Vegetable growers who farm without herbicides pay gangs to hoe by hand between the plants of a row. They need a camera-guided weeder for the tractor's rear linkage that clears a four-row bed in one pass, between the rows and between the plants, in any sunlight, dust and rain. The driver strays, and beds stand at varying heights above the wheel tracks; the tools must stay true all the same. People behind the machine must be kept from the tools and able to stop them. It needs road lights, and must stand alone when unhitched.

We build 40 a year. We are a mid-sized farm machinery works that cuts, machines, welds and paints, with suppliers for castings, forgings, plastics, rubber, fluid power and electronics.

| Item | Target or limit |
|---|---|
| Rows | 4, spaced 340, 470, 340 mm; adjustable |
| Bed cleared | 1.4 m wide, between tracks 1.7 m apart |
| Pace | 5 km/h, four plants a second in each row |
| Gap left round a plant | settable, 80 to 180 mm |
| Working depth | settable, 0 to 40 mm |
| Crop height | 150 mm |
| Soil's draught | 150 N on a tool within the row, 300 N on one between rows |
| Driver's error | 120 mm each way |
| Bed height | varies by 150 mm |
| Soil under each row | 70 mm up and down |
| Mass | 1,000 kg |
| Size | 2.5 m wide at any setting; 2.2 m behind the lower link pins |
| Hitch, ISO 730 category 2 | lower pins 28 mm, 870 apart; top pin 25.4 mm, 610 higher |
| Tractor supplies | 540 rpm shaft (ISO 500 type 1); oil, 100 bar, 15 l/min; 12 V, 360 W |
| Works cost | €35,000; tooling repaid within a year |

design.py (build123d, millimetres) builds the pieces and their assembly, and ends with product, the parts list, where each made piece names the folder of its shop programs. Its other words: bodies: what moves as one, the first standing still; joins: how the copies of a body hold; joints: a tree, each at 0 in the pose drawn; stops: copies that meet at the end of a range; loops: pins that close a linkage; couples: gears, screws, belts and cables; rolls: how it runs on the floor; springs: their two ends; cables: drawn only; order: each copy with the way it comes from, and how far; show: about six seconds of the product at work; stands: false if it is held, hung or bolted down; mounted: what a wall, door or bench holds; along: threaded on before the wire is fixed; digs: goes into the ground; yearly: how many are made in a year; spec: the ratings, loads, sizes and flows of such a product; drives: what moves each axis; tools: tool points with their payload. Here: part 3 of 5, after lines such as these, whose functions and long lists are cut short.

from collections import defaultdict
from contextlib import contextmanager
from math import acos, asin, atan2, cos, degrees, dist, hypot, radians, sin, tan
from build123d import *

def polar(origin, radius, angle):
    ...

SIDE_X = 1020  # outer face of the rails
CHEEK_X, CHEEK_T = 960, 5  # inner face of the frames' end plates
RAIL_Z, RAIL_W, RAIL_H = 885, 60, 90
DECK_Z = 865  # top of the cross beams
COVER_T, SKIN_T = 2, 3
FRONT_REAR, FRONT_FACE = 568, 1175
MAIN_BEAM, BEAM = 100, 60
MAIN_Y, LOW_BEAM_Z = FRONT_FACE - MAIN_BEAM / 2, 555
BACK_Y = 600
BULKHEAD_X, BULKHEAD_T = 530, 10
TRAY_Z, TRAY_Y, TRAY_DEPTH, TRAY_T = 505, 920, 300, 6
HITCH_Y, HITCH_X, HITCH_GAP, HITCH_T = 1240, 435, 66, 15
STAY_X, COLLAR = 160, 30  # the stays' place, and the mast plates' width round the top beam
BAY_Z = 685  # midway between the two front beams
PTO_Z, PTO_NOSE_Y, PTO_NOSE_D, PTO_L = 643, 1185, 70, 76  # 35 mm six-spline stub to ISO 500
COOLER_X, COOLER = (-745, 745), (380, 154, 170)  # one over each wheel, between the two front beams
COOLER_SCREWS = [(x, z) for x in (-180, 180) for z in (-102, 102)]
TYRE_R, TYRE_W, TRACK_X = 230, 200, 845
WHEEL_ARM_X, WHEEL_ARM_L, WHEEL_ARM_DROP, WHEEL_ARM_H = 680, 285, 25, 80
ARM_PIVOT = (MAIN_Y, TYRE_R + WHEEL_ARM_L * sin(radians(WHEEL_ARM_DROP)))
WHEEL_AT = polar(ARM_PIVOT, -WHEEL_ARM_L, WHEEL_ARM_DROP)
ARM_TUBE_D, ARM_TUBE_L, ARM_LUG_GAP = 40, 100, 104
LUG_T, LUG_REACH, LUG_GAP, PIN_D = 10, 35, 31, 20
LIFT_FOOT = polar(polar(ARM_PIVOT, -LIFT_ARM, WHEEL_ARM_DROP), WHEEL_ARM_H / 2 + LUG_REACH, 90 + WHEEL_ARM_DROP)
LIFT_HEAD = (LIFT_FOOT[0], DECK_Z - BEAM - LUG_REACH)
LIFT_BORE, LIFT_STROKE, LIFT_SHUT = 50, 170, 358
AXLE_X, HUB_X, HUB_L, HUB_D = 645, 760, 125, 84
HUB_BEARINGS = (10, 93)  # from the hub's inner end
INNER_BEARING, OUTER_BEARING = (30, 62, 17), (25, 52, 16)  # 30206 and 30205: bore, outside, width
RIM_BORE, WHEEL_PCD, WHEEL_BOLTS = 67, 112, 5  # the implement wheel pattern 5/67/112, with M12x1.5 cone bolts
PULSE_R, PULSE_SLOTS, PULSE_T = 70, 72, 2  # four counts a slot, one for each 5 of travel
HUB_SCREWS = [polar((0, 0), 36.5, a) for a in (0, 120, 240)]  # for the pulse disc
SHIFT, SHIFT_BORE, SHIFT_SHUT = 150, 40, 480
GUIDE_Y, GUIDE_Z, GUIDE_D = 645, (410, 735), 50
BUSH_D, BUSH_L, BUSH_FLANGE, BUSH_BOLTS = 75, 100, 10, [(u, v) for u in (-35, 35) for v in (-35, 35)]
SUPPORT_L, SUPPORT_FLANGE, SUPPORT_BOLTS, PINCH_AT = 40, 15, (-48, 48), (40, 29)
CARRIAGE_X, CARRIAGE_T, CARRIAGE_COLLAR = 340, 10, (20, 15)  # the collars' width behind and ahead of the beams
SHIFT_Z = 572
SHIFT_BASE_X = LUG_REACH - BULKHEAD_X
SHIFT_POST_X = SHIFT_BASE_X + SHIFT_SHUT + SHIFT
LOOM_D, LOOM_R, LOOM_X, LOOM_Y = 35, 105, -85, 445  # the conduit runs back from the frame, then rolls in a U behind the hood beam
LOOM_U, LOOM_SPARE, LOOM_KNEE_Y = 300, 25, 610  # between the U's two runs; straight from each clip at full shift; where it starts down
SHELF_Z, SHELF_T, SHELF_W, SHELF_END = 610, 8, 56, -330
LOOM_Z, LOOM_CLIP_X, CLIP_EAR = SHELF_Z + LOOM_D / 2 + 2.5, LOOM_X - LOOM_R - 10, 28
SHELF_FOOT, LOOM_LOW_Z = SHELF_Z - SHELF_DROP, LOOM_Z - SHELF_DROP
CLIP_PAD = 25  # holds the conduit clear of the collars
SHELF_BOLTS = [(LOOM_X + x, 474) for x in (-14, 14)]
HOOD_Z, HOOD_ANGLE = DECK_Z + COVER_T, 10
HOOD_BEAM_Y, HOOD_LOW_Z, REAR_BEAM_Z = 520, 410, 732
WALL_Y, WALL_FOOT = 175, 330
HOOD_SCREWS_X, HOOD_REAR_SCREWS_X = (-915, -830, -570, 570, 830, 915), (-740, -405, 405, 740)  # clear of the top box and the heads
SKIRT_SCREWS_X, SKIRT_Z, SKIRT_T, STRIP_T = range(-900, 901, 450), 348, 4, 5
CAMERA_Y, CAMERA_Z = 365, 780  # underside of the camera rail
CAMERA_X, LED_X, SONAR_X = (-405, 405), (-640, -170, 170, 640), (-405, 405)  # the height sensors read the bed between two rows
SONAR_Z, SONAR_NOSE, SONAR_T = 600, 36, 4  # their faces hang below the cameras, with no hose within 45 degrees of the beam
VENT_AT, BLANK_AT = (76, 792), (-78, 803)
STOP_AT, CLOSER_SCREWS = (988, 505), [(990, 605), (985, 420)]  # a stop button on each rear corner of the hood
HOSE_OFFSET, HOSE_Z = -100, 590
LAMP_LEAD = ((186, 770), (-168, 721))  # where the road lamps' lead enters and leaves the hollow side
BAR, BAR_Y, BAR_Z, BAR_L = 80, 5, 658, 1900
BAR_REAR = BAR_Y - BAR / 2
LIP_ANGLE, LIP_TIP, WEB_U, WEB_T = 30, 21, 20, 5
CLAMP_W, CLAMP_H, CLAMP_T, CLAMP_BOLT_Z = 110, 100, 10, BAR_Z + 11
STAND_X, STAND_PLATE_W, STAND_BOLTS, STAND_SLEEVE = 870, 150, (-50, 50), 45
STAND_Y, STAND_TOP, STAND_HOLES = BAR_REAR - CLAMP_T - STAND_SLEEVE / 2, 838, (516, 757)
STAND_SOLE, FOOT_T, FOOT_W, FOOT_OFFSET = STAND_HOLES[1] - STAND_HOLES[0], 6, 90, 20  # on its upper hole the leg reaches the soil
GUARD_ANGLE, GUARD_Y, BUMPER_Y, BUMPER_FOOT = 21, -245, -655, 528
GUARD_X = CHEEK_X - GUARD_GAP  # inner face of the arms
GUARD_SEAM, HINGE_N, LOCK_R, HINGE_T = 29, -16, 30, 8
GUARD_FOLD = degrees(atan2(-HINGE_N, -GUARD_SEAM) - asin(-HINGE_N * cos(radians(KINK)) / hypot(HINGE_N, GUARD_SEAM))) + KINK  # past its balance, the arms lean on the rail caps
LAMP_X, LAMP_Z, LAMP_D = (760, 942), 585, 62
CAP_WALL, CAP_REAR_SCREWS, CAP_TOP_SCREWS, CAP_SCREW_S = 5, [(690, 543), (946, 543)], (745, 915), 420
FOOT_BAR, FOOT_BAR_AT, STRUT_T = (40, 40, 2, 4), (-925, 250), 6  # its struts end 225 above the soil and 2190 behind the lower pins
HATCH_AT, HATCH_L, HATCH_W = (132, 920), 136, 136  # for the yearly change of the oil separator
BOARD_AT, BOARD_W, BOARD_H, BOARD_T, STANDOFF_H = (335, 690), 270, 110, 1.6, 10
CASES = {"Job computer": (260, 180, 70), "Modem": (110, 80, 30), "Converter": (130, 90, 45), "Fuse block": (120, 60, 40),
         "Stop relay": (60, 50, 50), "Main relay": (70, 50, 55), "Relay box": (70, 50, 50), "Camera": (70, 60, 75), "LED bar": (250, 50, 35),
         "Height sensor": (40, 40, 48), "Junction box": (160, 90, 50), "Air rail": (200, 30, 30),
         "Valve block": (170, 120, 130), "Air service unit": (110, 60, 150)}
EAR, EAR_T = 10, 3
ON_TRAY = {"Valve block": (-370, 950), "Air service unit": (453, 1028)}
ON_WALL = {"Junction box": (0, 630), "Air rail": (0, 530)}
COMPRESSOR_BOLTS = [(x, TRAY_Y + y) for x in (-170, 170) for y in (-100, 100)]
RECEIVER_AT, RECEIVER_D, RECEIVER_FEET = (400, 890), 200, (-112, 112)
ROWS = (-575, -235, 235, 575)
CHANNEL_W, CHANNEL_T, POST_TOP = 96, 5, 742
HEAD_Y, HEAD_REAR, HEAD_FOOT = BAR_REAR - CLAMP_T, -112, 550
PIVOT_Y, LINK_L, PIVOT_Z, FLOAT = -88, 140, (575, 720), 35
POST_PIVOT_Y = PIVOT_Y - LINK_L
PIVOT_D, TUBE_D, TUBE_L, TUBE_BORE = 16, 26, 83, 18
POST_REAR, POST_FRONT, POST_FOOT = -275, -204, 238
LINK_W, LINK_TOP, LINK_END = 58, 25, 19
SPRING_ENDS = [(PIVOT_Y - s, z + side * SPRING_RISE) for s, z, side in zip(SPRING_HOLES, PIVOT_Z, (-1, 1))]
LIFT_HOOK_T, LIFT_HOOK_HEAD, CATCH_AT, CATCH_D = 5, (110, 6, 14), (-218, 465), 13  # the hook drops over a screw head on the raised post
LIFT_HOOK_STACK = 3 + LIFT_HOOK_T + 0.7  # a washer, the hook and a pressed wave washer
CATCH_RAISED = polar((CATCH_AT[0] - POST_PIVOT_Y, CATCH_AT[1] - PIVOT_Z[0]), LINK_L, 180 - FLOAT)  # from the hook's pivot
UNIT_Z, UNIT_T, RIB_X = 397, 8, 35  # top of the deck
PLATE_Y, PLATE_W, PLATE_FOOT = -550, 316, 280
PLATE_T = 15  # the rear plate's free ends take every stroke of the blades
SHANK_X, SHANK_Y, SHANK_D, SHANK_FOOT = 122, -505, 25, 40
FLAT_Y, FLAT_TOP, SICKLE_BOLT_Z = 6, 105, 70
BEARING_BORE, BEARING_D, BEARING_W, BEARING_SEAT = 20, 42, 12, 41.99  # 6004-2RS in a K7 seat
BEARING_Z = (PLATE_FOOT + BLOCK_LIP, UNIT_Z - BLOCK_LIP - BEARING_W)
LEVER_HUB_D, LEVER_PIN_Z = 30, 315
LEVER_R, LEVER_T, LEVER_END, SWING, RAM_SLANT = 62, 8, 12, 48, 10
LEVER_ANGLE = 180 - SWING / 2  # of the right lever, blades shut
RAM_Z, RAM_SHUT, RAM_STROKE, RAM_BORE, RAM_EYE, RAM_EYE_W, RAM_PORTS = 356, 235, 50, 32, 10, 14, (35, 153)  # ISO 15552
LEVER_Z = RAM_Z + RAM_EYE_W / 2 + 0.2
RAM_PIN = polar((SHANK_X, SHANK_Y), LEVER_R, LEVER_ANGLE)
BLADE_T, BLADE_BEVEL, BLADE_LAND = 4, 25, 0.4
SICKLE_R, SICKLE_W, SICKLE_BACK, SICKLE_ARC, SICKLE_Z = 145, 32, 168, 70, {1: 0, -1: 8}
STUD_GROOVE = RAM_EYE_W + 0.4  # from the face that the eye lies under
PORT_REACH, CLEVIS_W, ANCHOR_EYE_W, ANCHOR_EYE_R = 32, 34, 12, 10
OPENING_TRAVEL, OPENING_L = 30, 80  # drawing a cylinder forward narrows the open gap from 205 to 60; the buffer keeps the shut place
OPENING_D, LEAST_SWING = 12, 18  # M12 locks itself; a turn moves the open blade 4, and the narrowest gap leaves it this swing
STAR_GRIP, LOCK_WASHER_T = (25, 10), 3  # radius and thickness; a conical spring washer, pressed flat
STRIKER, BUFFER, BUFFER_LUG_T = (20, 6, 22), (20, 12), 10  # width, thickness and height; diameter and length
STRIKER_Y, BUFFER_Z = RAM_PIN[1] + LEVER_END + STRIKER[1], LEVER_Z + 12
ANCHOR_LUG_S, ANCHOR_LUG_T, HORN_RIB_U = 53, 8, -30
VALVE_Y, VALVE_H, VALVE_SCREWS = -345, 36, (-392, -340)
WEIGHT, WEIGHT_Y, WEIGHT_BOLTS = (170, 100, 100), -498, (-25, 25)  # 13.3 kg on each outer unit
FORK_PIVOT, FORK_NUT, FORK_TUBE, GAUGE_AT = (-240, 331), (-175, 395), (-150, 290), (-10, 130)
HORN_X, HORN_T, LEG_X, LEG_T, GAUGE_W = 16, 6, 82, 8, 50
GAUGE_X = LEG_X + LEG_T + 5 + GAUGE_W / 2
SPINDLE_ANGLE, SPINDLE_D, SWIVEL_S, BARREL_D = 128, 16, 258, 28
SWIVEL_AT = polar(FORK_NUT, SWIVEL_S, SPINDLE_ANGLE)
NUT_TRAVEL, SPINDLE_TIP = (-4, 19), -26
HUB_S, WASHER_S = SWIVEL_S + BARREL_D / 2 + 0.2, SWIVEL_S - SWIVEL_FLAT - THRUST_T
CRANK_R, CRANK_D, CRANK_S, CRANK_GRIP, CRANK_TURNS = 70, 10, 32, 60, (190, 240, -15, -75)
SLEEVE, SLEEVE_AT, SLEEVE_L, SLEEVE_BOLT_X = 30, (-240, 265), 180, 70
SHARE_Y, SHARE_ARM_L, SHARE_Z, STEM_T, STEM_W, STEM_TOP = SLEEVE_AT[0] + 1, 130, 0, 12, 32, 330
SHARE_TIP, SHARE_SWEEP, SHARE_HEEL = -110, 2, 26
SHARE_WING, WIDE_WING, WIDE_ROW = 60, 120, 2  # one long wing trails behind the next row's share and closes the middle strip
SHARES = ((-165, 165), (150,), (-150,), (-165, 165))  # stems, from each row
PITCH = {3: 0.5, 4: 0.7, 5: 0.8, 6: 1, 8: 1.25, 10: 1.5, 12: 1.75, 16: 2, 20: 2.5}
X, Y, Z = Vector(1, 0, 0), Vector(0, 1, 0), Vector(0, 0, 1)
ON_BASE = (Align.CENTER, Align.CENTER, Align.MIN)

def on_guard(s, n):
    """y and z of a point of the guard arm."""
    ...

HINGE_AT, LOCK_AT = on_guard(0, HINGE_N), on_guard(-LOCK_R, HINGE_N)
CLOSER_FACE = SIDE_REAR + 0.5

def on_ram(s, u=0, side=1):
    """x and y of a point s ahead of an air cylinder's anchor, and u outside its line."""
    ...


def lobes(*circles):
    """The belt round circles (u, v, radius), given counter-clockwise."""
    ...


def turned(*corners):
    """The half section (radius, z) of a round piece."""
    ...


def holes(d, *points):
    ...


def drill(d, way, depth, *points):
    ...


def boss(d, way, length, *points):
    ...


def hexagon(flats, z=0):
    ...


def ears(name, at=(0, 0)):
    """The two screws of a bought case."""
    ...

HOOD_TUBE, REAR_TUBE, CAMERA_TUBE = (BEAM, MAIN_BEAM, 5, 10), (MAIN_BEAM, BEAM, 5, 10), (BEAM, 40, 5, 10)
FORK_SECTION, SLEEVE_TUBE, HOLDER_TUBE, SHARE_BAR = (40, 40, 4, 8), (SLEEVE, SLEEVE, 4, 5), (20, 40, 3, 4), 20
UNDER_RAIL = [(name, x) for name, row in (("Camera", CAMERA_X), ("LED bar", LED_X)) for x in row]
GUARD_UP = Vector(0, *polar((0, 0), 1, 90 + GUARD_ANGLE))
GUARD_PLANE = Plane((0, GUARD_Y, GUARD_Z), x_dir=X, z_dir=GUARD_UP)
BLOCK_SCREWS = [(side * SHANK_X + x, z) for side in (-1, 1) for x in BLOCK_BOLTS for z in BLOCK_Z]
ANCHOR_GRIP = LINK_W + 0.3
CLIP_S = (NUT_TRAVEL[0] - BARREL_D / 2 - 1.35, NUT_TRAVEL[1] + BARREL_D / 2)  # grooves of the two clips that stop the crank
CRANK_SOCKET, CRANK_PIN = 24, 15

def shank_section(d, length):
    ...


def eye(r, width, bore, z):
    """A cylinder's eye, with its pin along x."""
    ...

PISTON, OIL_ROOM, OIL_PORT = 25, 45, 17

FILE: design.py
def make_oil_rod(bore, shut):
    """The rod eye is at the origin."""
    r, foot = bore / 2 - 0.05, OIL_ROOM - shut
    with BuildPart() as rod:
        revolve(turned((0, foot), (r, foot), (r, foot + PISTON), (12.5, foot + PISTON), (12.5, -16), (0, -16)))
        eye(21, LUG_GAP - 1, PIN_D, 0)
    return rod.part


AIR_ROOM, AIR_PISTON, RAM_SIDE = 48, 20, 47


def make_air_barrel():
    """The clevis is at the origin; the ports face +y and end in elbows."""
    end = AIR_ROOM + RAM_STROKE + AIR_PISTON
    with BuildPart() as barrel:
        for start, stop, side, r in ((22, 48, RAM_SIDE, 5), (48, 140, RAM_SIDE - 3, 8), (140, 166, RAM_SIDE, 5)):
            with BuildSketch(Plane.XY.offset(start)):
                RectangleRounded(side, side, r)
            extrude(amount=stop - start)
        boss(30, Z, 18, (0, 0, 166))
        with Locations((0, 0, 11)):
            Box(CLEVIS_W, 22, 22)
        eye(11, CLEVIS_W, RAM_EYE, 0)
        Box(ANCHOR_EYE_W + 0.4, 24, 24, mode=Mode.SUBTRACT)
        with Locations(*[(0, RAM_SIDE / 2, z) for z in RAM_PORTS]):
            Box(12, PORT_REACH + 6 - RAM_SIDE / 2, 12, align=(Align.CENTER, Align.MIN, Align.CENTER))
        revolve(turned((0, AIR_ROOM), (RAM_BORE / 2, AIR_ROOM), (RAM_BORE / 2, end), (6.05, end), (6.05, 190), (0, 190)), mode=Mode.SUBTRACT)
    return barrel.part


def make_air_rod():
    """The rod eye is at the origin."""
    r, foot = RAM_BORE / 2 - 0.05, AIR_ROOM - RAM_SHUT
    with BuildPart() as rod:
        revolve(turned((0, foot), (r, foot), (r, foot + AIR_PISTON), (6, foot + AIR_PISTON), (6, -46), (7, -46), (7, -10), (0, -10)))
        eye(LEVER_END, RAM_EYE_W, RAM_EYE, 0)
    return rod.part


VALVE_PORTS = {"supply": (0, -305), "lead": (0, -322), "open": (8, -358), "shut": (8, -376)}


def make_blade_valve():
    with BuildPart() as valve:
        with Locations((0, VALVE_Y, 0)):
            Box(32, 110, VALVE_H, align=ON_BASE)
        boss(13, Z, 8, *{(side * x, y, VALVE_H) for x, y in VALVE_PORTS.values() for side in (-1, 1)})
        drill(4.5, Z, VALVE_H, *[(0, y, 0) for y in VALVE_SCREWS])
    return valve.part


def make_case(name, fins=0, lens=0):
    """A bought case on z = 0 with two ears, cooling fins across its top, or a lens."""
    length, width, height = CASES[name]
    with BuildPart() as case:
        with BuildSketch():
            RectangleRounded(length, width, 4)
        extrude(amount=height)
        with BuildSketch():
            RectangleRounded(length + 4 * EAR, min(width - 8, 40), 4)
            holes(5.5, *ears(name))
        extrude(amount=EAR_T)
        if fins:
            with Locations((0, 0, height)), GridLocations(length / (fins + 1), 0, fins, 1):
                Box(length / (2 * fins + 2), width, 16, mode=Mode.SUBTRACT)
        if lens:
            boss(lens, Z, 0.8 * lens, (0, 0, height))
    return case.part

def make_height_sensor():
    """It looks along -y."""
    with BuildPart() as sensor:
        add(make_case("Height sensor"))
        boss(28, -Y, SONAR_NOSE - CASES["Height sensor"][1] / 2, (0, -CASES["Height sensor"][1] / 2, 32))
    return sensor.part


SEPARATOR_X, SEPARATOR_R, GEARBOX_Y = HATCH_AT[0], 55, (970, 1040)
TERMINALS_AT, TERMINALS_H = (-130, TRAY_Y), 120  # for the clutch, its thermal switch and the temperature transmitter
FILLER = (Vector(SEPARATOR_X, TRAY_Y, 125), Vector(235, 1050, 125), Vector(235, 1135, 185))
FILTER_AT, FILTER_D = (320, 1012, BAY_Z + 5 - TRAY_Z), 110


def make_compressor():
    """Air end and oil separator behind a step-up gearbox with its clutch and stub. The oil filler and the intake filter face the service door."""
    rise = PTO_Z - TRAY_Z
    with BuildPart() as unit:
        with BuildSketch():
            with Locations((0, TRAY_Y)):
                RectangleRounded(380, 240, 10)
            holes(11, *COMPRESSOR_BOLTS)
        extrude(amount=8)
        boss(150, Y, 165, (0, 830, 80))
        extrude(Plane.XZ.offset(-GEARBOX_Y[0]) * lobes((0, 88, 82), (0, rise, 72)), GEARBOX_Y[0] - GEARBOX_Y[1])
        boss(2 * SEPARATOR_R, Z, 255, (SEPARATOR_X, TRAY_Y, 0))
        with Locations(TERMINALS_AT):
            Box(70, 90, TERMINALS_H, align=ON_BASE)
        for start, end in zip(FILLER, FILLER[1:]):
            boss(30, end - start, (end - start).length, start)
        with Locations(FILLER[1]):
            Sphere(18)
        boss(44, FILLER[2] - FILLER[1], 18, FILLER[2])
        boss(40, -X, FILTER_AT[0], FILTER_AT)
        boss(FILTER_D, Y, 162, Vector(FILTER_AT) - Y * 22)
        boss(120, Y, 30, (0, GEARBOX_Y[1], rise))
        boss(PTO_NOSE_D, Y, PTO_NOSE_Y - GEARBOX_Y[1], (0, GEARBOX_Y[1], rise))
        with BuildSketch(Plane((0, PTO_NOSE_Y, rise), x_dir=X, z_dir=Y)):  # ISO 500 type 1, with its lock groove 38 from the end
            Circle(14.5)
            with PolarLocations(14.5, 6):
                Rectangle(5.8, 8.6)
        extrude(amount=PTO_L)
        with Locations(Plane((0, PTO_NOSE_Y + PTO_L - 38, rise), z_dir=Y)):
            Torus(21.5, 6.8, mode=Mode.SUBTRACT)
    return unit.part


def make_receiver():
    r = RECEIVER_D / 2
    with BuildPart() as tank:
        revolve(turned((0, 0), (60, 0), (60, 12), (r, 12, 35), (r, 290, 50), (0, 290)))
        with BuildSketch():
            RectangleRounded(RECEIVER_D + 44, 40, 4)
            holes(5.5, *[(x, 0) for x in RECEIVER_FEET])
        extrude(amount=EAR_T)
    return tank.part


def make_cooler():
    """Its flange lies on z = 0, with the outlet grille above, and below it the core and two screened fans that blow through it."""
    width, height, depth = COOLER
    with BuildPart() as cooler:
        with BuildSketch():
            RectangleRounded(width + 20, height + 70, 8)
            holes(5.5, *COOLER_SCREWS)
        extrude(amount=EAR_T)
        with BuildSketch():
            RectangleRounded(width, height, 4)
        extrude(amount=20)
        with Locations((0, 0, 20)), GridLocations(0, 14, 1, 10):
            Box(width - 20, 9, 12, mode=Mode.SUBTRACT)
        with BuildSketch():
            RectangleRounded(width, height, 4)
        extrude(amount=-depth)
        drill(height - 8, Z, 12, *[(side * height / 2, 0, -depth) for side in (-1, 1)])
        boss(60, Z, 12, *[(side * height / 2, 0, -depth) for side in (-1, 1)])
    return cooler.part


def make_panel_fitting(d, height, thread=22, reach=24):
    """A head above z = 0 on a threaded neck."""
    with BuildPart() as fitting:
        revolve(turned((0, height), (d / 2, height, 2), (d / 2, 0), (thread / 2, 0), (thread / 2, -reach), (0, -reach)))
    return fitting.part


def make_vent_valve():
    with BuildPart() as valve:
        add(make_panel_fitting(30, 26))
        extrude(Plane.XY.offset(26) * lobes((0, 0, 9), (62, 0, 6)), 5)
        boss(14, -X, 45, (0, 0, 14))
    return valve.part


def make_road_lamp():
    with BuildPart() as lamp:
        revolve(turned((0, 15), (LAMP_D / 2, 13, 5), (LAMP_D / 2, 0), (5, 0), (5, -12), (0, -12)))
    return lamp.part


def make_wheel_sensor():
    with BuildPart() as sensor:
        Cylinder(6, 75, align=ON_BASE)
    return sensor.part


def make_standoff():
    with BuildPart() as standoff:
        extrude(hexagon(5.5), STANDOFF_H)
        revolve(shank_section(3, 6))
        drill(3, -Z, 7, (0, 0, STANDOFF_H))
    return standoff.part


# ---------------------------------------------------------------- putting it together

places, bodies, joins, steps = defaultdict(list), defaultdict(list), [], [[]]
joints, loops, couples, stops, springs, drives, cables, tools, wheels, digs = ([] for _ in range(10))
# Screws that have no lock nut go in with threadlocker, which also seals the holes under the board; those of lids and the door go in dry.
HERE = Pos(0, 0, 0)
SIDES = {-1: "left", 1: "right"}
CLAMP_ORDER = (2, 3, 1, 4)


def facing(at, way, x=None):
    """A place at a point, with the piece's z along way."""
    return Location(Plane(at, x_dir=x, z_dir=way))


def copy(piece, body, at, **joined):
    places[piece].append(at)
    name = f"{piece}-{len(places[piece])}"
    bodies[body].append(name)
    joins.extend([name, other, kind] for kind, others in joined.items() for other in ([others] if isinstance(others, str) else others))
    return name


def put(names, way=None, travel=0, **how):
    steps[-1].append({"put": [names] if isinstance(names, str) else list(names), **({"from": tuple(way), "travel": travel} if travel else {}), **how})


def fit(piece, body, at, way=None, travel=0, **joined):
    """One copy, which comes from way."""
    name = copy(piece, body, at, **joined)
    put(name, way, travel)
    return name


def screws(piece, body, points, way, travel=40):
    """Screws, nuts or washers on a face that looks along way."""
    names = [copy(piece, body, facing(p, way)) for p in points]
    put(names, way, travel)
    return names


@contextmanager
def group(name):
    """What is built aside first."""
    steps.append([])
    yield "@" + name
    built = steps.pop()
    steps[0].append({"group": name, "steps": built})


def joint(name, kind, on, moves, at, axis, span=None, **more):
    joints.append({"name": name, "type": kind, "on": on, "moves": moves, "at": tuple(at), "axis": tuple(axis), **({"range": span} if span else {}), **more})


def stop(name, at, *between):
    stops.append({"joint": name, "at": at, "between": between})


def clevis_pin(piece, body, at, way, grip, *further):
    """A headed pin through two lugs about at, and its ring; further is the rest of their way out."""
    at = Vector(at)
    pin = copy(piece, body, facing(at + way * grip / 2, way))
    put(pin, path=[tuple(way * (grip + 10)), *further])
    put(copy("Circlip 20", body, facing(at - way * (grip / 2 + 0.35), -way), snap=pin), path=[tuple(-way * 20), *further])


def e_clip(size, body, at, way, aside, shaft):
    return fit(f"E-clip {size}", body, facing(at, way, -aside), aside, 25, snap=shaft)


def case(name, body, at, way, screw="Screw M5x10", travel=60):
    place = facing(at, way, X)
    unit = fit(name, body, place, way, travel)
    screws(screw, body, [(place * Pos(*p, EAR_T)).position for p in ears(name)], way, 20)
    return unit


def panel_fitting(piece, body, at, way, t):
    fitting = fit(piece, body, facing(at, way, X), way, 40)
    screws("Panel nut M22", body, [Vector(at) - way * t], -way, 30)
    return fitting


def loom_clip(body, at, way, ear):
    fit("Loom clip", body, facing(at, way, ear), way, 60)
    screws("Screw M5x10", body, [Vector(at) + ear * CLIP_EAR + way * EAR_T], way)


def skirt(body, face, way):
    """A rubber skirt under a tapped strip, on a wall that looks along way."""
    turn = Rot(0, 0, 180 * (way.Y > 0))
    fit("Skirt", body, Pos(0, face, SKIRT_Z) * turn, way, 100)
    fit("Skirt strip", body, Pos(0, face + SKIRT_T * way.Y, SKIRT_Z) * turn, way, 100)
    screws("Screw M5x12", body, [(x, face - SKIN_T * way.Y, SKIRT_Z) for x in SKIRT_SCREWS_X], -way)


def lug_pair(body, at, way, pin, base, travel=100):
    """Two cylinder lugs round the pin at at; they stand along way on base."""
    for side in (-1, 1):
        fit("Cylinder lug", body, facing(Vector(at) + pin * side * (LUG_GAP + LUG_T) / 2, pin, way), way, travel, weld=base)


def front_frame():
    """MAG welded in a jig."""
    beam_z = DECK_Z - BEAM / 2
    top = fit("Top beam", "frame", Pos(0, MAIN_Y, DECK_Z - MAIN_BEAM / 2))
    masts = [fit("Mast plate", "frame", Pos(x, 0, 0), side * X, SIDE_X, weld=top) for side, x in zip(SIDES, (-HITCH_GAP / 2 - HITCH_T, HITCH_GAP / 2))]
    fit("Mast bridge", "frame", HERE, -Y, 200, weld=masts)
    bulkheads = [fit("Bulkhead", "frame", Pos(x, 0, 0), -Y, 300, weld=top) for x in (-BULKHEAD_X - BULKHEAD_T, BULKHEAD_X)]
    low = fit("Hitch beam", "frame", Pos(0, MAIN_Y, LOW_BEAM_Z), Y, 200, weld=bulkheads)
    back = fit("Back beam", "frame", Pos(0, BACK_Y, beam_z), Z, 100, weld=bulkheads)
    fit("Compressor tray", "frame", Pos(0, 0, TRAY_Z), -Z, 300, weld=bulkheads)
    lug_pair("frame", (SHIFT_BASE_X, GUIDE_Y, SHIFT_Z), X, Z, bulkheads[0])
    for side in SIDES:
        fit("Mast stay", "frame", Pos(side * STAY_X, MAIN_Y, LOW_BEAM_Z + MAIN_BEAM / 2), Y, 150, weld=[top, low])
        anchor = fit("Anchor beam", "frame", Pos(side * WHEEL_ARM_X, BACK_Y + BEAM / 2, beam_z), Z, 100, weld=[top, back])
        lug_pair("frame", (side * WHEEL_ARM_X, *LIFT_HEAD), -Z, X, anchor)
        for x in (-HITCH_GAP / 2 - HITCH_T, HITCH_GAP / 2):
            fit("Hitch lug", "frame", Pos(side * HITCH_X + x, FRONT_FACE, LOW_BEAM_Z), Y, 100, weld=low)
        for x in (-1, 1):
            fit("Arm lug", "frame", Pos(side * WHEEL_ARM_X + x * (ARM_LUG_GAP + LUG_T) / 2, *ARM_PIVOT), -Z, 100, weld=low)
        rail_at = Pos(side * (SIDE_X - RAIL_W / 2), 0, RAIL_Z - RAIL_H / 2)
        rail = fit("Side rail", "frame", rail_at * Pos(0, FRONT_REAR, 0), side * X, 100, weld=[top, back])
        fit("Rail lid", "frame", rail_at * Pos(0, FRONT_FACE - SKIN_T, 0), Y, 50, weld=rail)
        fit("End plate", "frame", Pos(side * (CHEEK_X + CHEEK_T / 2) - CHEEK_T / 2, 0, 0), side * X, 100, weld=[top, low, rail])


def support_wheel(side):
    name, out, x = SIDES[side], side * X, side * WHEEL_ARM_X
    arm, wheel, barrel, rod = (f"{name} {part}" for part in ("wheel arm", "wheel", "lift barrel", "lift rod"))
    arm_at = Pos(x, *ARM_PIVOT) * Rot(WHEEL_ARM_DROP, 0, 0)
    up = Vector(0, *polar((0, 0), 1, 90 + WHEEL_ARM_DROP))

    def on_axle(reach):
        return facing((side * reach, *WHEEL_AT), out, up)

    with group(wheel + " hub") as hub_group:
        hub = fit("Wheel hub", wheel, on_axle(HUB_X))
        for bearing, seat, way in (("Taper", HUB_BEARINGS[0] + INNER_BEARING[2], -1), ("Outer", HUB_BEARINGS[1], 1)):
            at = facing((side * (HUB_X + seat), *WHEEL_AT), way * out)
            put([copy(f"{bearing} cup", wheel, at, press=hub), copy(f"{bearing} cone", arm, at)], way * out, 60)
        fit("Hub seal", wheel, on_axle(HUB_X + 1), -out, 30, press=hub)
        if side < 0:
            fit("Pulse disc", wheel, on_axle(HUB_X), -out, 30)
            screws("Screw M5x12", wheel, [(on_axle(HUB_X) * Pos(*p, -PULSE_T)).position for p in HUB_SCREWS], -out)
    with group(arm) as arm_group:
        beam = fit("Wheel arm", arm, arm_at)
        tube = fit("Arm tube", arm, facing((x - ARM_TUBE_L / 2, *ARM_PIVOT), X), X, 120, weld=beam)
        fit("Stub axle", arm, on_axle(AXLE_X), out, 100, weld=beam)
        lug_pair(arm, (x, *LIFT_FOOT), up, X, beam)
        if side < 0:
            fit("Sensor tab", arm, arm_at * Pos(-15, -WHEEL_ARM_L, 0), up, 60, weld=beam)
            sensor_at = Vector(x - 15, *WHEEL_AT) + up * PULSE_R
            fit("Wheel sensor", arm, facing(sensor_at + X * 13, out), out, 100)
            for way in (X, -X):
                screws("Thin nut M12", arm, [sensor_at + way * 2.5], way, 70)
        for way in (X, -X):
            fit("Arm bush", arm, facing(Vector(x, *ARM_PIVOT) + way * ARM_TUBE_L / 2, way), way, 50, press=tube)
        put(hub_group, out, 180)
        screws("Washer M20", arm, [on_axle(HUB_X + HUB_BEARINGS[1] + OUTER_BEARING[2]).position], out, 50)
        screws("Lock nut M20", arm, [on_axle(HUB_X + HUB_BEARINGS[1] + OUTER_BEARING[2] + 3).position], out, 50)
        fit("Hub cap", wheel, on_axle(HUB_X + HUB_L), out, 50, press=hub)
        tyre = copy("Tyre", wheel, on_axle(TRACK_X))
        put([tyre, copy("Rim", wheel, on_axle(TRACK_X))], out, 200)
        screws("Wheel bolt", wheel, [(on_axle(TRACK_X + 0.55) * Pos(*polar((0, 0), WHEEL_PCD / 2, k * 360 / WHEEL_BOLTS))).position for k in range(WHEEL_BOLTS)], out, 120)
    put(arm_group, -Z, 300)
    clevis_pin("Arm pin", "frame", (x, *ARM_PIVOT), -out, ARM_LUG_GAP + 2 * LUG_T)
    ram = [copy("Lift barrel", barrel, facing((x, *LIFT_HEAD), -Z, X)), copy("Lift rod", rod, facing((x, *LIFT_FOOT), -Z, X))]
    put(ram, -Y, 450)
    clevis_pin("Cylinder pin", "frame", (x, *LIFT_HEAD), -out, LUG_GAP + 2 * LUG_T)
    clevis_pin("Cylinder pin", arm, (x, *LIFT_FOOT), -out, LUG_GAP + 2 * LUG_T)
    length = LIFT_HEAD[1] - LIFT_FOOT[1]
    joint(f"{name} height", "hinge", "frame", arm, (x, *ARM_PIVOT), X, [-21, 25])
    joint(f"{name} lift swivel", "hinge", "frame", barrel, (x, *LIFT_HEAD), X)
    joint(f"{name} lift stroke", "slide", barrel, rod, (x, *LIFT_FOOT), -Z, [LIFT_SHUT - length, LIFT_SHUT + LIFT_STROKE - length])
    joint(wheel, "hinge", arm, wheel, (side * TRACK_X, *WHEEL_AT), X)
    loops.append({"between": [rod, arm], "at": (x, *LIFT_FOOT), "axis": X})
    drives.append({"joint": f"{name} height", "by": ram, "rated": 2500, "peak": 3500, "speed": 10, "brake": True})
    wheels.append([wheel, tyre])


def power_pack():
    fit("Compressor", "frame", Pos(0, 0, TRAY_Z), -Y, 750)
    for side in SIDES:
        put([copy("Bolt M10x30", "frame", Pos(x, y, TRAY_Z + 8)) for x, y in COMPRESSOR_BOLTS if x * side > 0], path=[(0, 0, 40), (side * 60, 0, 0), (0, -500, 0)])
    screws("Lock nut M10", "frame", [(*p, TRAY_Z - TRAY_T) for p in COMPRESSOR_BOLTS], -Z)
    fit("Receiver", "frame", Pos(*RECEIVER_AT, TRAY_Z), Z, 400)
    screws("Screw M5x10", "frame", [(RECEIVER_AT[0] + x, RECEIVER_AT[1], TRAY_Z + EAR_T) for x in RECEIVER_FEET], Z)
    for name, at in ON_TRAY.items():
        case(name, "frame", (*at, TRAY_Z), Z, travel=400)
    flange = TRAY_Y - TRAY_DEPTH / 2
    fit("Loom arm", "frame", HERE, -Y, 350)
    screws("Bolt M10x30", "frame", [(x, flange - SHELF_T, z) for x, z in SHELF_BOLTS], -Y)
    screws("Lock nut M10", "frame", [(x, flange + TRAY_T, z) for x, z in SHELF_BOLTS], Y)
    loom_clip("frame", (LOOM_CLIP_X, LOOM_Y, SHELF_FOOT), Z, Y)


def hood_frame():
    """MAG welded in a jig; the long seams of the side plates are stitched."""
    cheek_x = [side * (CHEEK_X + CHEEK_T / 2) - CHEEK_T / 2 for side in SIDES]
    low = fit("Low beam", "hood", Pos(0, HOOD_BEAM_Y, HOOD_LOW_Z))
    plates = [fit("Carriage plate", "hood", Pos(side * CARRIAGE_X, 0, 0), side * X, CHEEK_X, weld=low) for side in SIDES]
    top = fit("Hood beam", "hood", Pos(0, HOOD_BEAM_Y, DECK_Z - MAIN_BEAM / 2), Z, 150, weld=plates)
    clip_at = Vector(LOOM_CLIP_X, HOOD_BEAM_Y - BEAM / 2 - CLIP_PAD, LOOM_LOW_Z + LOOM_U)
    fit("Clip pad", "hood", Pos(clip_at - Z * CLIP_EAR), -Y, 50, weld=top)
    post = fit("Shift post", "hood", Pos(SHIFT_POST_X, HOOD_BEAM_Y + BEAM, HOOD_LOW_Z - BEAM / 2), Y, 100, weld=[top, low])
    lug_pair("hood", (SHIFT_POST_X, GUIDE_Y, SHIFT_Z), Y, Z, post)
    cheeks = [fit("Cheek", "hood", Pos(x, 0, 0), side * X, 100, weld=[top, low]) for side, x in zip(SIDES, cheek_x)]
    rail = fit("Camera rail", "hood", Pos(0, CAMERA_Y, CAMERA_Z + CAMERA_TUBE[1] / 2), Z, 150, weld=cheeks)
    for x in SONAR_X:
        fit("Sensor hanger", "hood", Pos(x, CAMERA_Y - BEAM / 2, 0), -Y, 50, weld=rail)
    rear = fit("Rear beam", "hood", Pos(0, COVER_T + MAIN_BEAM / 2, REAR_BEAM_Z), Z, 200, weld=cheeks)
    for side, cheek in zip(SIDES, cheeks):
        fit("Bar bracket", "hood", Pos(0, BAR_Y + (BAR + HITCH_T) / 2, 0) * Rot(0, 0, 90 - 90 * side), -Z, 400, weld=[cheek, rear])
    wall = fit("Lower wall", "hood", HERE, -Z, 450, weld=[*cheeks, rear])
    buffers = []
    for side, cheek in zip(SIDES, cheeks):
        out, middle = side * X, side * (CHEEK_X + CHEEK_T + SIDE_X - SKIN_T) / 2
        fit("Weld nut M12", "hood", facing((side * (CHEEK_X + CHEEK_T), *HINGE_AT), out), out, 30, weld=cheek)
        buffers.append(fit("Rail buffer", "hood", Location(GUARD_PLANE) * Pos(middle, -GUARD_SEAM, 30 - RAIL_H), out, 60, weld=cheek))
        closer = fit("Side closer", "hood", Pos(0, CLOSER_FACE + COVER_T + SKIN_T / 2, 0) * Rot(0, 0, 90 - 90 * side), out, 60, weld=cheek)
        cap = fit("Rail cap", "hood", Pos(side * (SIDE_X - RAIL_W / 2), 0, 0), Z, 60, weld=cheek)
        fit(f"{SIDES[side].title()} side plate", "hood", HERE, out, 100, weld=[cap, closer, buffers[-1]])
    for side in SIDES:
        for z in GUIDE_Z:
            at = facing((side * (CARRIAGE_X + CARRIAGE_T / 2), GUIDE_Y, z), side * X, -Z)
            fit("Guide bush", "hood", at, side * X, 100)
            screws("Bolt M8x20", "hood", [(at * Pos(*p, BUSH_FLANGE)).position for p in BUSH_BOLTS], side * X)
    loom_clip("hood", clip_at, -Y, -Z)
    for name, x in UNDER_RAIL:
        case(name, "hood", (x, CAMERA_Y, CAMERA_Z), -Z)
    for x in SONAR_X:
        case("Height sensor", "hood", (x, CAMERA_Y - BEAM / 2 - SONAR_T, SONAR_Z + SONAR_NOSE), -Y)
    for name, (x, z) in ON_WALL.items():
        case(name, "hood", (x, WALL_Y + SKIN_T, z), Y, "Screw M5x12")
        screws("Nut M5", "hood", [(u, WALL_Y, v) for u, v in ears(name, (x, z))], -Y, 15)
    for x in ROWS:
        fit("Hose grommet", "hood", facing((x + HOSE_OFFSET, WALL_Y, HOSE_Z), Y), -Y, 30, snap=wall)
    for side, cheek in zip(SIDES, cheeks):
        for at in LAMP_LEAD:
            fit("Lead grommet", "hood", facing((side * CHEEK_X, *at), side * X), -side * X, 30, snap=cheek)
    skirt("hood", WALL_Y, -Y)


def side_shift():
    with group("hood frame") as hood_group:
        hood_frame()
    put(hood_group, -Y, 400)
    for z in GUIDE_Z:  # the supports are bolted tight where the bushes have lined the shaft up
        shaft = fit("Guide shaft", "frame", facing((0, GUIDE_Y, z), X), X, 1650)
        for side in SIDES:
            at = facing((side * (BULKHEAD_X + BULKHEAD_T), GUIDE_Y, z), side * X, Y if (side < 0) == (z > SHIFT_Z) else -Y)
            with group(f"{SIDES[side]} support {z}") as support_group:
                fit("Shaft support", "frame", at, clamp=shaft)
                screws("Screw M8x30", "frame", [(at * Pos(15, *PINCH_AT)).position], at.x_axis.direction)
            put(support_group, side * X, 60)
            screws("Bolt M12x25", "frame", [(at * Pos(u, 0, SUPPORT_FLANGE)).position for u in SUPPORT_BOLTS], side * X)
    ram = [copy("Shift barrel", "frame", facing((SHIFT_BASE_X, GUIDE_Y, SHIFT_Z), X, -Z)), copy("Shift rod", "hood", facing((SHIFT_POST_X, GUIDE_Y, SHIFT_Z), X, -Z))]
    put(ram, path=[(0, 85, 0), (0, 0, -400)])
    for body, x in (("frame", SHIFT_BASE_X), ("hood", SHIFT_POST_X)):
        clevis_pin("Cylinder pin", body, (x, GUIDE_Y, SHIFT_Z), Z, LUG_GAP + 2 * LUG_T, (0, 85, 0), (0, 0, 400))
    joint("shift", "slide", "frame", "hood", (0, GUIDE_Y, GUIDE_Z[1]), X, [-SHIFT, SHIFT])
    stop("shift", -SHIFT, "Guide bush-1", "Bulkhead-1")
    stop("shift", SHIFT, "Guide bush-3", "Bulkhead-2")
    drives.append({"joint": "shift", "by": ram, "rated": 7600, "peak": 12500, "speed": 100, "brake": True})


def unit_head(row, x):
    """Slid on from the end of the toolbar and clamped with 90 N m."""
    body = f"head {row}"
    with group(body) as head_group:
        plate = fit("Clamp plate", body, Pos(x, BAR_REAR, BAR_Z))
        fit("Clamp hook", body, Pos(x, BAR_Y, BAR_Z), Y, 40, weld=plate)
        fit("Head", body, Pos(x, 0, 0), -Y, 80, weld=plate)
        wedge = fit("Wedge plate", body, Pos(x, BAR_Y, BAR_Z), Z, 80)
        screws("Washer M16", body, [(x, HEAD_Y - CHANNEL_T, CLAMP_BOLT_Z)], -Y, 80)
        screws("Bolt M16x35", body, [(x, HEAD_Y - CHANNEL_T - 3, CLAMP_BOLT_Z)], -Y, 110)
    put(head_group, X if x > 0 else -X, BAR_L / 2)
    return plate, wedge


def stand(side):
    name, x = f"{SIDES[side]} stand", side * STAND_X
    with group(name + " sleeve") as sleeve_group:
        plate = fit("Stand plate", "hood", Pos(x, BAR_REAR, BAR_Z))
        sleeve = fit("Stand sleeve", "hood", Pos(x, STAND_Y, 0), -Y, 60, weld=plate)
    put(sleeve_group, -Y, 200)
    screws("Bolt M16x110", "hood", [(x + dx, BAR_REAR - CLAMP_T, BAR_Z) for dx in STAND_BOLTS], -Y, 150)
    with group(name) as leg_group:  # pinned by its upper hole, the leg stands on the soil (241 down) or 86 below it (327 down); drawn fixed
        leg = fit("Stand leg", "hood", Pos(x, STAND_Y, 0))
        fit("Stand foot", "hood", Pos(x, STAND_Y, STAND_SOLE) * Rot(0, 0, 90 - 90 * side), -Z, 30, weld=leg)
    put(leg_group, -Z, 600)
    at = facing((x, STAND_Y - STAND_SLEEVE / 2, STAND_HOLES[0]), -Y, X)
    fit("Stand pin", "hood", at, -Y, 120, snap=sleeve)  # its balls lock behind the sleeve until the button is pressed; a snap


def toolbar():
    with group("toolbar") as bar_group:
        at = Pos(0, BAR_Y, BAR_Z)
        lower = fit("Toolbar flange", "hood", at * Rot(180, 0, 0))
        webs = [fit("Toolbar web", "hood", at * Pos(0, side * (WEB_U - WEB_T / 2), 0), Z, 50, weld=lower) for side in SIDES]
        upper = fit("Toolbar flange", "hood", at, Z, 50, weld=webs)
        clamps = {row: unit_head(row, ROWS[row - 1]) for row in CLAMP_ORDER}
    put(bar_group, -Y, 300)
    for side in SIDES:
        stand(side)
    to_stand = STAND_X + FOOT_OFFSET - FOOT_W / 2 - ROWS[3] - GAUGE_X - GAUGE_W / 2
    to_neighbour = ROWS[3] - ROWS[2] - PLATE_W
    to_middle = 2 * (ROWS[2] + SHARES[2][0]) - 2 * SHARE_WING - SHARE_HEEL / SHARE_SWEEP + 0.7  # to the share's rounded corner
    ends = {1: ((-to_stand, "Gauge wheel-1", "Stand foot-1"), (to_neighbour, "Rear plate-1", "Rear plate-2")),
            2: ((-to_neighbour, "Rear plate-2", "Rear plate-1"), (to_middle, "Wide share-1", "Share-3")),
            3: ((-to_middle, "Share-3", "Wide share-1"), (to_neighbour, "Rear plate-3", "Rear plate-4")),
            4: ((-to_neighbour, "Rear plate-4", "Rear plate-3"), (to_stand, "Gauge wheel-8", "Stand foot-2"))}
    for row, pair in ends.items():
        joint(f"row {row}", "slide", "hood", f"head {row}", (ROWS[row - 1], BAR_Y, BAR_Z), X, [end[0] for end in pair], holds_by=[clamps[row][1], upper])
        for end in pair:
            stop(f"row {row}", *end)


def bushed_tube(body, x, at, welded):
    return fit("Pivot tube", body, facing((x - TUBE_L / 2, *at), X), X, 100, weld=welded)


def bushes(body, x, at, tube):
    for way in (X, -X):
        fit("Pivot bush", body, facing(Vector(x, *at) + way * TUBE_L / 2, way), way, 30, press=tube)


def pivot(body, x, at):
    fit("Pivot pin", body, facing((x + CHANNEL_W / 2, *at), X), X, 125)
    screws("Lock nut M12", body, [(x - CHANNEL_W / 2, *at)], -X, 25)


def by_ram(x, side, s, u=0, z=RAM_Z):
    return Vector(*on_ram(s, u, side), z) + X * x


def ram_way(side):
    return by_ram(0, side, 1) - by_ram(0, side, 0)


def anchor_pin(body, at, way, aside):
    """Its head lies at at."""
    pin = fit("Anchor pin", body, facing(at, way), way, 70)
    e_clip(8, body, Vector(at) - way * ANCHOR_GRIP, -way, aside, pin)
    return pin


def carrier_weldment(body, x):
    at = Pos(x, 0, 0)
    post = fit("Post", body, at)
    float_stop = fit("Float stop", body, Pos(x, POST_FRONT, 0), Y, 30, weld=post)
    sleeve = fit("Share sleeve", body, Pos(x, *SLEEVE_AT), X, 160, weld=post)
    for side in SIDES:
        fit("Weld nut M10", body, facing((x + side * SLEEVE_BOLT_X, SLEEVE_AT[0] - SLEEVE / 2, SLEEVE_AT[1]), -Y), -Y, 15, weld=sleeve)
    deck = fit("Deck", body, Pos(x, 0, UNIT_Z), -Y, 100, weld=post)
    plate = fit("Rear plate", body, Pos(x, PLATE_Y, 0), -Y, 30, weld=deck)
    for side in SIDES:
        ahead = ram_way(side)
        gusset = fit("Deck gusset", body, Pos(x + side * RIB_X, 0, 0), -Z, 150, weld=[post, deck, plate])
        fit("Buffer lug", body, Pos(x + side * RAM_PIN[0], STRIKER_Y + BUFFER[1] + BUFFER_LUG_T / 2, BUFFER_Z) * Rot(0, 0, 90 - 90 * side), -Z, 60, weld=[deck, gusset])
        lug = fit("Anchor lug", body, facing(by_ram(x, side, ANCHOR_LUG_S + ANCHOR_LUG_T / 2), -side * ahead, side * ahead.cross(Z)), -Z, 60, weld=deck)
        fit("Horn rib", body, Pos(by_ram(x, side, ANCHOR_LUG_S, HORN_RIB_U, UNIT_Z - UNIT_T)) * Rot(0, 0, -side * RAM_SLANT), -Z, 50, weld=[deck, lug])
        fit("Deck rib", body, Pos(x + side * RIB_X, 0, 0), side * X, 150, weld=[post, deck])
        fit("Swivel ear", body, Pos(x + side * (HORN_X + HORN_T / 2), 0, 0), -Y, 80, weld=post)
    return float_stop


def depth_gear(row, x):
    """The spindle goes up through the post into its swivel; the crank then winds the fork's nut on."""
    carrier, fork, swivel, spindle, nut = (f"{part} {row}" for part in ("carrier", "fork", "swivel", "spindle", "nut"))
    way = Vector(0, *polar((0, 0), 1, SPINDLE_ANGLE))
    foot, aside = Vector(x, *FORK_NUT), way.cross(-X)

    def on_spindle(s):
        return facing(foot + way * s, way, X) * Rot(0, 0, CRANK_TURNS[row - 1])

    fit("Swivel", swivel, facing((x, *SWIVEL_AT), X, way), X, 80)
    with group(spindle) as spindle_group:
        screw = fit("Depth spindle", spindle, on_spindle(0))
        fit("Thrust washer", spindle, on_spindle(WASHER_S), way, 70)
    put(spindle_group, -way, 350)
    with group(f"crank {row}") as crank_group:
        hub = fit("Crank hub", spindle, on_spindle(HUB_S))
        arm = on_spindle(HUB_S + CRANK_S)
        fit("Crank", spindle, arm, arm.x_axis.direction, 40, weld=hub)
    put(crank_group, way, 40)
    across = on_spindle(0).y_axis.direction
    fit("Spring pin 5x26", spindle, facing(foot + way * (HUB_S + CRANK_PIN), across), across, 30, press=[screw, hub])
    with group(fork) as fork_group:
        cross = fit("Fork tube", fork, Pos(x, *FORK_TUBE))
        horns = [fit("Fork horn", fork, Pos(x + side * (HORN_X + HORN_T / 2), 0, 0), side * X, 100, weld=cross) for side in SIDES]
        tube = bushed_tube(fork, x, FORK_PIVOT, horns)
        for side in SIDES:
            fit("Fork leg", fork, Pos(x + side * (LEG_X + LEG_T / 2), 0, 0), side * X, 30, weld=cross)
        bushes(fork, x, FORK_PIVOT, tube)
        barrel_nut = fit("Barrel nut", nut, facing(foot, X, way), X, 60)
        for side in SIDES:
            wheel, out, centre = f"gauge wheel {row} {SIDES[side]}", side * X, Vector(x + side * GAUGE_X, *GAUGE_AT)
            tyre = copy("Gauge wheel", wheel, facing(centre, out))
            put([tyre, copy("Gauge sleeve", fork, facing(centre, out))], out, 80)
            screws("Bolt M12x80", fork, [centre + out * (GAUGE_W / 2 + 2)], out, 100)
            screws("Lock nut M12", fork, [(x + side * LEG_X, *GAUGE_AT)], -out, 25)
            joint(wheel, "hinge", fork, wheel, centre, X)
            wheels.append([wheel, tyre])
    put(fork_group, path=[tuple(way * (SPINDLE_TIP - BARREL_D / 2 - 1)), (0, 300, 0)])
    pivot(carrier, x, FORK_PIVOT)
    for s, end in zip(CLIP_S, NUT_TRAVEL):
        stop(f"nut {row}", end, barrel_nut, e_clip(12, spindle, foot + way * (s + 0.05 * (end < 0)), way, aside, screw))
    joint(fork, "hinge", carrier, fork, (x, *FORK_PIVOT), X)
    joint(swivel, "hinge", carrier, swivel, (x, *SWIVEL_AT), X)
    joint(f"depth {row}", "hinge", swivel, spindle, (x, *SWIVEL_AT), way, [-360 * s / PITCH[SPINDLE_D] for s in NUT_TRAVEL[::-1]], holds_by=[barrel_nut, screw])
    joint(nut, "slide", swivel, nut, foot, way, list(NUT_TRAVEL))
    couples.append({"follows": nut, "drive": f"depth {row}", "ratio": -PITCH[SPINDLE_D] / 360, "between": [barrel_nut, screw]})
    loops.append({"between": [nut, fork], "at": foot, "axis": X})

def air_cylinder(row, x, side):
    """The star grip moves its anchor. A jam nut, drawn to 25 N m against the spring washer under the star, then clamps the bare lug with 10 kN."""
    name, ahead, lug = f"{row} {SIDES[side]}", ram_way(side), f"Anchor lug-{2 * row - (side < 0)}"
    carrier, anchor, grip, barrel, rod = f"carrier {row}", *(f"{part} {name}" for part in ("anchor", "grip", "barrel", "rod"))
    at, pin = by_ram(x, side, 0), by_ram(x, side, -RAM_SHUT)
    with group(barrel) as ram_group:
        ring = fit("Anchor eye", anchor, facing(at, Z, ahead))
        screw = fit("Opening screw", anchor, facing(at + ahead * ANCHOR_EYE_R, ahead), ahead, 20, weld=ring)
        nut = fit("Thin nut M12", grip, facing(by_ram(x, side, ANCHOR_LUG_S), -ahead, Z), ahead, 60)
        ram = [copy("Air barrel", barrel, facing(at, -ahead, -side * Z)), copy("Air rod", rod, facing(pin, -ahead, Z))]
        put(ram, -ahead, 40)
    put(ram_group, path=[(0, 0, -38), (side * 200, 40, 0)])
    guide = anchor_pin(anchor, (at.X, at.Y, UNIT_Z), Z, side * X)
    fit("Lock washer", grip, facing(by_ram(x, side, ANCHOR_LUG_S + ANCHOR_LUG_T), ahead, Z), ahead, 40)
    star = fit("Star grip", grip, facing(by_ram(x, side, ANCHOR_LUG_S + ANCHOR_LUG_T + LOCK_WASHER_T), ahead, Z), ahead, 40)
    ajar = {f"blade {name}": LEAST_SWING}  # the gap is set with the air off and the blade open
    joint(anchor, "slide", carrier, anchor, at, ahead, [0, OPENING_TRAVEL], after=ajar)
    joint(f"opening {name}", "hinge", carrier, grip, at, ahead, [-360 * OPENING_TRAVEL / PITCH[OPENING_D], 0], holds_by=[nut, lug], after=ajar)
    joint(barrel, "hinge", anchor, barrel, at, Z)
    joint(rod, "slide", barrel, rod, pin, -ahead, [0, RAM_STROKE])
    couples.extend({"follows": anchor, "drive": f"opening {name}", "ratio": -PITCH[OPENING_D] / 360, "between": [screw, on_it]} for on_it in (star, nut))
    stop(anchor, 0, guide, f"Deck-{row}")
    return ram, rod


def blade(row, x, side):
    name, out = f"{row} {SIDES[side]}", side * X
    carrier, body = f"carrier {row}", f"blade {name}"
    axis, pin = Pos(x + side * SHANK_X, SHANK_Y, 0), by_ram(x, side, -RAM_SHUT)
    with group(f"lever {name}") as lever_group:
        hub = fit("Lever hub", body, axis)
        lever = fit("Lever", body, axis * Pos(0, 0, LEVER_Z) * Rot(0, 0, 90 + side * (LEVER_ANGLE - 90)), Z, 60, weld=hub)
        stud = fit("Eye stud", body, Pos(pin.X, pin.Y, LEVER_Z), -Z, 30, weld=lever)
        striker = fit("Striker", body, Pos(pin.X, STRIKER_Y, BUFFER_Z - STRIKER[2] / 2), Y, 30, weld=lever)
    with group(f"shank {name}") as shank_group:
        shank = fit("Shank", body, axis)
        for z, way, block_at in ((BEARING_Z[0], Z, Pos(0, 0, PLATE_FOOT)), (BEARING_Z[1], -Z, Pos(0, 0, UNIT_Z) * Rot(0, 180, 0))):
            with group(f"bearing {name} {z}") as block_group:
                block = fit("Bearing block", carrier, axis * block_at)
                outer = copy("Bearing outer", carrier, axis * Pos(0, 0, z), press=block)
                put([outer, copy("Bearing inner", body, axis * Pos(0, 0, z), press=[shank] if way == Z else [])], way, 40)
            put(block_group, Z, 130)
            if way == Z:
                put(lever_group, Z, 120)
                fit("Spring pin 6x30", body, facing((axis * Pos(0, 0, LEVER_PIN_Z)).position, Y), -Y, 60, press=[shank, hub])
        for piece, rise in (("Wide washer M8", 0), ("Bolt M8x20", 2)):
            screws(piece, body, [(axis * Pos(0, 0, BEARING_Z[1] + BEARING_W + rise)).position], Z)
    buffer = fit("Blade buffer", carrier, facing((pin.X, STRIKER_Y + BUFFER[1], BUFFER_Z), -Y), -Y, 30)
    put(shank_group, out, 120)
    screws("Bolt M8x30", carrier, [(x + u, PLATE_Y - PLATE_T, z) for u, z in BLOCK_SCREWS if u * side > 0], -Y)
    ram, rod = air_cylinder(row, x, side)
    e_clip(8, body, (pin.X, pin.Y, LEVER_Z - STUD_GROOVE), -Z, out, stud)
    sickle = fit(f"{SIDES[side].title()} sickle", body, axis, -Y, 100)
    screws("Bolt M10x20", body, [(axis * Pos(0, -FLAT_Y - BLADE_T, SICKLE_BOLT_Z)).position], -Y)
    joint(body, "hinge", carrier, body, (x + side * SHANK_X, SHANK_Y, LEVER_Z), side * Z, [0, SWING])
    stop(body, 0, striker, buffer)
    loops.append({"between": [rod, body], "at": pin, "axis": Z})  # the rod eye is a ball joint, drawn plain
    drives.append({"joint": body, "by": ram, "rated": 24, "peak": 34, "speed": 960})  # 7 bar: 24 to 30 shutting, 28 to 34 opening; 48 degrees in 50 ms
    tools.append({"on": sickle, "at": (x, SHANK_Y - 120, SICKLE_Z[side]), "payload_kg": 0})
    digs.append(sickle)


def share(row, x, reach):  # set in width and height by its two bolts; drawn fixed
    body, side = f"carrier {row}", 1 if reach > 0 else -1
    out, holder_x, z = side * X, x + reach + side, SLEEVE_AT[1]
    with group(f"share arm {row} {SIDES[side]}") as arm_group:
        holder = fit("Stem holder", body, Pos(holder_x, SHARE_Y, z) * Rot(0, 0, 90 - 90 * side))
        fit("Share arm", body, Pos(holder_x - side * (HOLDER_TUBE[0] + SHARE_ARM_L) / 2, SHARE_Y, z), -out, 50, weld=holder)
        fit("Weld nut M10", body, facing((holder_x + side * HOLDER_TUBE[0] / 2, SHARE_Y, z), out), out, 20, weld=holder)
    put(arm_group, out, 140)
    screws("Bolt M10x20", body, [(x + side * SLEEVE_BOLT_X, SHARE_Y - SHARE_BAR / 2 - 20, z)], -Y, 25)
    with group(f"share {row} {SIDES[side]}") as share_group:
        stem = fit("Share stem", body, Pos(x + reach, 0, 0))
        digs.extend([stem, fit("Wide share" if row == WIDE_ROW else "Share", body, Pos(x + reach, 0, SHARE_Z), -Z, 30, weld=stem)])
    put(share_group, -Z, 200)
    screws("Bolt M10x20", body, [(x + reach + side * (STEM_T / 2 + 20), SHARE_Y, z)], out, 25)


def link(body, x, z, turn):
    with group(body) as link_group:
        channel = fit("Link", body, Pos(x, PIVOT_Y, z) * Rot(0, turn, 0))
        tubes = {y: bushed_tube(body, x, (y, z), channel) for y in (PIVOT_Y, POST_PIVOT_Y)}
        for y, tube in tubes.items():
            bushes(body, x, (y, z), tube)
    put(link_group, Z, 250)
    return channel


def parallelogram(row, x):
    """The links are open toward each other, and the spring between them presses the unit down."""
    links, ends = [f"{level} link {row}" for level in ("lower", "upper")], [Vector(x, *end) for end in SPRING_ENDS]
    channels = [link(links[0], x, PIVOT_Z[0], 180)]
    spring = fit("Down spring", links[0], facing(ends[0], ends[1] - ends[0], X), Z, 200)
    channels.append(link(links[1], x, PIVOT_Z[1], 0))
    pivot(f"head {row}", x, (PIVOT_Y, PIVOT_Z[1]))
    for body, end in zip(links, ends):
        anchor_pin(body, end + X * LINK_W / 2, X, -Z)
    springs.append({"copy": spring, "from": [links[0], tuple(ends[0])], "to": [links[1], tuple(ends[1])]})
    return links, channels


def lift_hook(row, x):
    """It turns on the lower link's front pin, and the wave washer keeps it where it is put."""
    head, name, at = f"head {row}", f"lift hook {row}", Vector(x + CHANNEL_W / 2, PIVOT_Y, PIVOT_Z[0])
    with group(name) as hook_group:
        fit("Hook pin", head, facing(at + X * LIFT_HOOK_STACK, X))
        washer = fit("Wave washer", head, facing(at + X * (3.1 + LIFT_HOOK_T), X), -X, 130)
        hook = fit("Lift hook", name, facing(at + X * (3 + LIFT_HOOK_T), -X, -Y), -X, 130)
        fit("Washer M16", head, facing(at, X), -X, 130)
    put(hook_group, X, 135)
    screws("Lock nut M12", head, [at - X * CHANNEL_W], -X, 25)
    u, v, r = LIFT_HOOK_HEAD
    parked, caught = degrees(atan2(v, u) - acos((PIVOT_Y - HEAD_Y + r) / hypot(u, v))), degrees(atan2(-CATCH_RAISED[1], -CATCH_RAISED[0]))
    joint(name, "hinge", head, name, at, X, [parked, caught], holds_by=[washer, hook], after={f"float {row}": FLOAT})
    stop(name, parked, hook, f"Clamp plate-{CLAMP_ORDER.index(row) + 1}")
    stop(name, caught, hook, f"Screw M8x10-{row}")


def row_unit(row, x):
    head, carrier = f"head {row}", f"carrier {row}"
    links, channels = parallelogram(row, x)
    lift_hook(row, x)
    with group(carrier) as carrier_group:
        float_stop = carrier_weldment(carrier, x)
        screws("Screw M8x10", carrier, [(x + CHANNEL_W / 2, *CATCH_AT)], X)
        fit("Blade valve", carrier, Pos(x, 0, UNIT_Z), -Y, 250)
        screws("Screw M4x40", carrier, [(x, y, UNIT_Z + VALVE_H) for y in VALVE_SCREWS], Z, 50)
        if row in (1, len(ROWS)):
            fit("Unit weight", carrier, Pos(x, WEIGHT_Y, UNIT_Z), Z, 150)
            screws("Bolt M10x20", carrier, [(x, WEIGHT_Y + y, UNIT_Z - UNIT_T) for y in WEIGHT_BOLTS], -Z)
        depth_gear(row, x)
        for side in SIDES:
            blade(row, x, side)
        for reach in SHARES[row - 1]:
            share(row, x, reach)
    put(carrier_group, path=[(0, -60, 0), (35, 0, 0), (0, -540, 0)])  # clear of its neighbour's blades
    for z in PIVOT_Z:
        pivot(carrier, x, (POST_PIVOT_Y, z))
    joint(f"float {row}", "hinge", head, links[1], (x, PIVOT_Y, PIVOT_Z[1]), -X, [-FLOAT, FLOAT], holds_by="load")  # the unit rides on its gauge wheels
    joint(links[0], "hinge", head, links[0], (x, PIVOT_Y, PIVOT_Z[0]), -X)
    joint(carrier, "hinge", links[1], carrier, (x, POST_PIVOT_Y, PIVOT_Z[1]), X)
    loops.append({"between": [links[0], carrier], "at": (x, POST_PIVOT_Y, PIVOT_Z[0]), "axis": X})
    for end, channel in zip((-FLOAT, FLOAT), channels):
        stop(f"float {row}", end, channel, float_stop)


def guard():
    plane = Location(GUARD_PLANE)
    with group("guard") as guard_group:
        bumper, struts = fit("Bumper", "guard", HERE), []
        for side in SIDES:
            arm = fit("Guard arm", "guard", plane * Pos(side * (GUARD_X + RAIL_W / 2), 0, 0), side * X, 100, weld=bumper)
            fit("Hinge plate", "guard", plane * Pos(side * (GUARD_X - HINGE_T / 2), 0, 0), -side * X, 40, weld=arm)
            fit("Guard gusset", "guard", plane * Pos(0, 0, -1.5 * SKIN_T) * Rot(0, 90 - 90 * side, 0), -side * X, 200, weld=[arm, bumper])
            struts.append(fit("Guard strut", "guard", Pos(side * (GUARD_X - STRUT_T / 2), 0, 0), -side * X, 60, weld=arm))
        fit("Foot bar", "guard", Pos(0, *FOOT_BAR_AT), -Y, 100, weld=struts)
        for side in SIDES:
            fit(f"{SIDES[side].title()} lamp housing", "guard", HERE, -Y + Z, 100)
            screws("Shoulder screw 5", "guard", [(side * x, BUMPER_Y - CAP_WALL, z) for x, z in CAP_REAR_SCREWS], -Y)
            screws("Shoulder screw 5", "guard", [(side * x, *on_guard(CAP_SCREW_S, CAP_WALL)) for x in CAP_TOP_SCREWS], GUARD_UP)
            screws("Lock nut M5", "guard", [(side * x, BUMPER_Y + SKIN_T, z) for x, z in CAP_REAR_SCREWS], Y, 15)
            screws("Lock nut M5", "guard", [(side * x, *on_guard(CAP_SCREW_S, -SKIN_T)) for x in CAP_TOP_SCREWS], -GUARD_UP, 15)
            screws("Road lamp", "guard", [(side * x, BUMPER_Y, LAMP_Z) for x in LAMP_X], -Y)
            screws("Thin nut M10", "guard", [(side * x, BUMPER_Y + SKIN_T, LAMP_Z) for x in LAMP_X], Y, 20)
    put(guard_group, -Y, 300)
    for side in SIDES:
        fit("Guard pin", "hood", facing((side * (GUARD_X - HINGE_T - 0.5), *HINGE_AT), -side * X), -side * X, 50)
    lock = facing((HINGE_T - GUARD_X, *LOCK_AT), X)
    put([copy("Plunger body", "guard", lock), copy("Plunger pin", "lock pin", lock)], X, 50)
    joint("guard", "hinge", "hood", "guard", (0, *HINGE_AT), -X, [0, GUARD_FOLD], holds_by=["Plunger pin-1", "Cheek-1"], after={"guard lock": 8})
    joint("guard lock", "slide", "guard", "lock pin", (-GUARD_X, *LOCK_AT), X, [0, 8])
    stop("guard", 0, "Guard arm-1", "Rail buffer-1")
    stop("guard", GUARD_FOLD, "Guard arm-1", "Rail cap-1")


def covers():
    with group("hood cover") as cover_group:
        fit("Hood", "hood", HERE)
        panel_fitting("Vent valve", "hood", (VENT_AT[0], 0, VENT_AT[1]), -Y, COVER_T)
        screws("Screw M5x10", "hood", [(BLANK_AT[0], 0, BLANK_AT[1])], -Y)
        screws("Nut M5", "hood", [(BLANK_AT[0], COVER_T, BLANK_AT[1])], Y)
    put(cover_group, Z, 250)
    screws("Screw M5x10", "hood", [(x, HOOD_BEAM_Y + 12, HOOD_Z) for x in HOOD_SCREWS_X], Z)
    screws("Screw M5x10", "hood", [(x, 0, REAR_BEAM_Z) for x in HOOD_REAR_SCREWS_X], -Y)
    for side in SIDES:
        with group(f"{SIDES[side]} stop") as stop_group:
            fit("Closer lid", "hood", Pos(0, CLOSER_FACE + COVER_T / 2, 0) * Rot(0, 0, 90 - 90 * side))
            panel_fitting("Stop button", "hood", (side * STOP_AT[0], CLOSER_FACE, STOP_AT[1]), -Y, COVER_T)
        put(stop_group, -Y, 60)
        screws("Screw M5x10", "hood", [(side * x, CLOSER_FACE, z) for x, z in CLOSER_SCREWS], -Y)
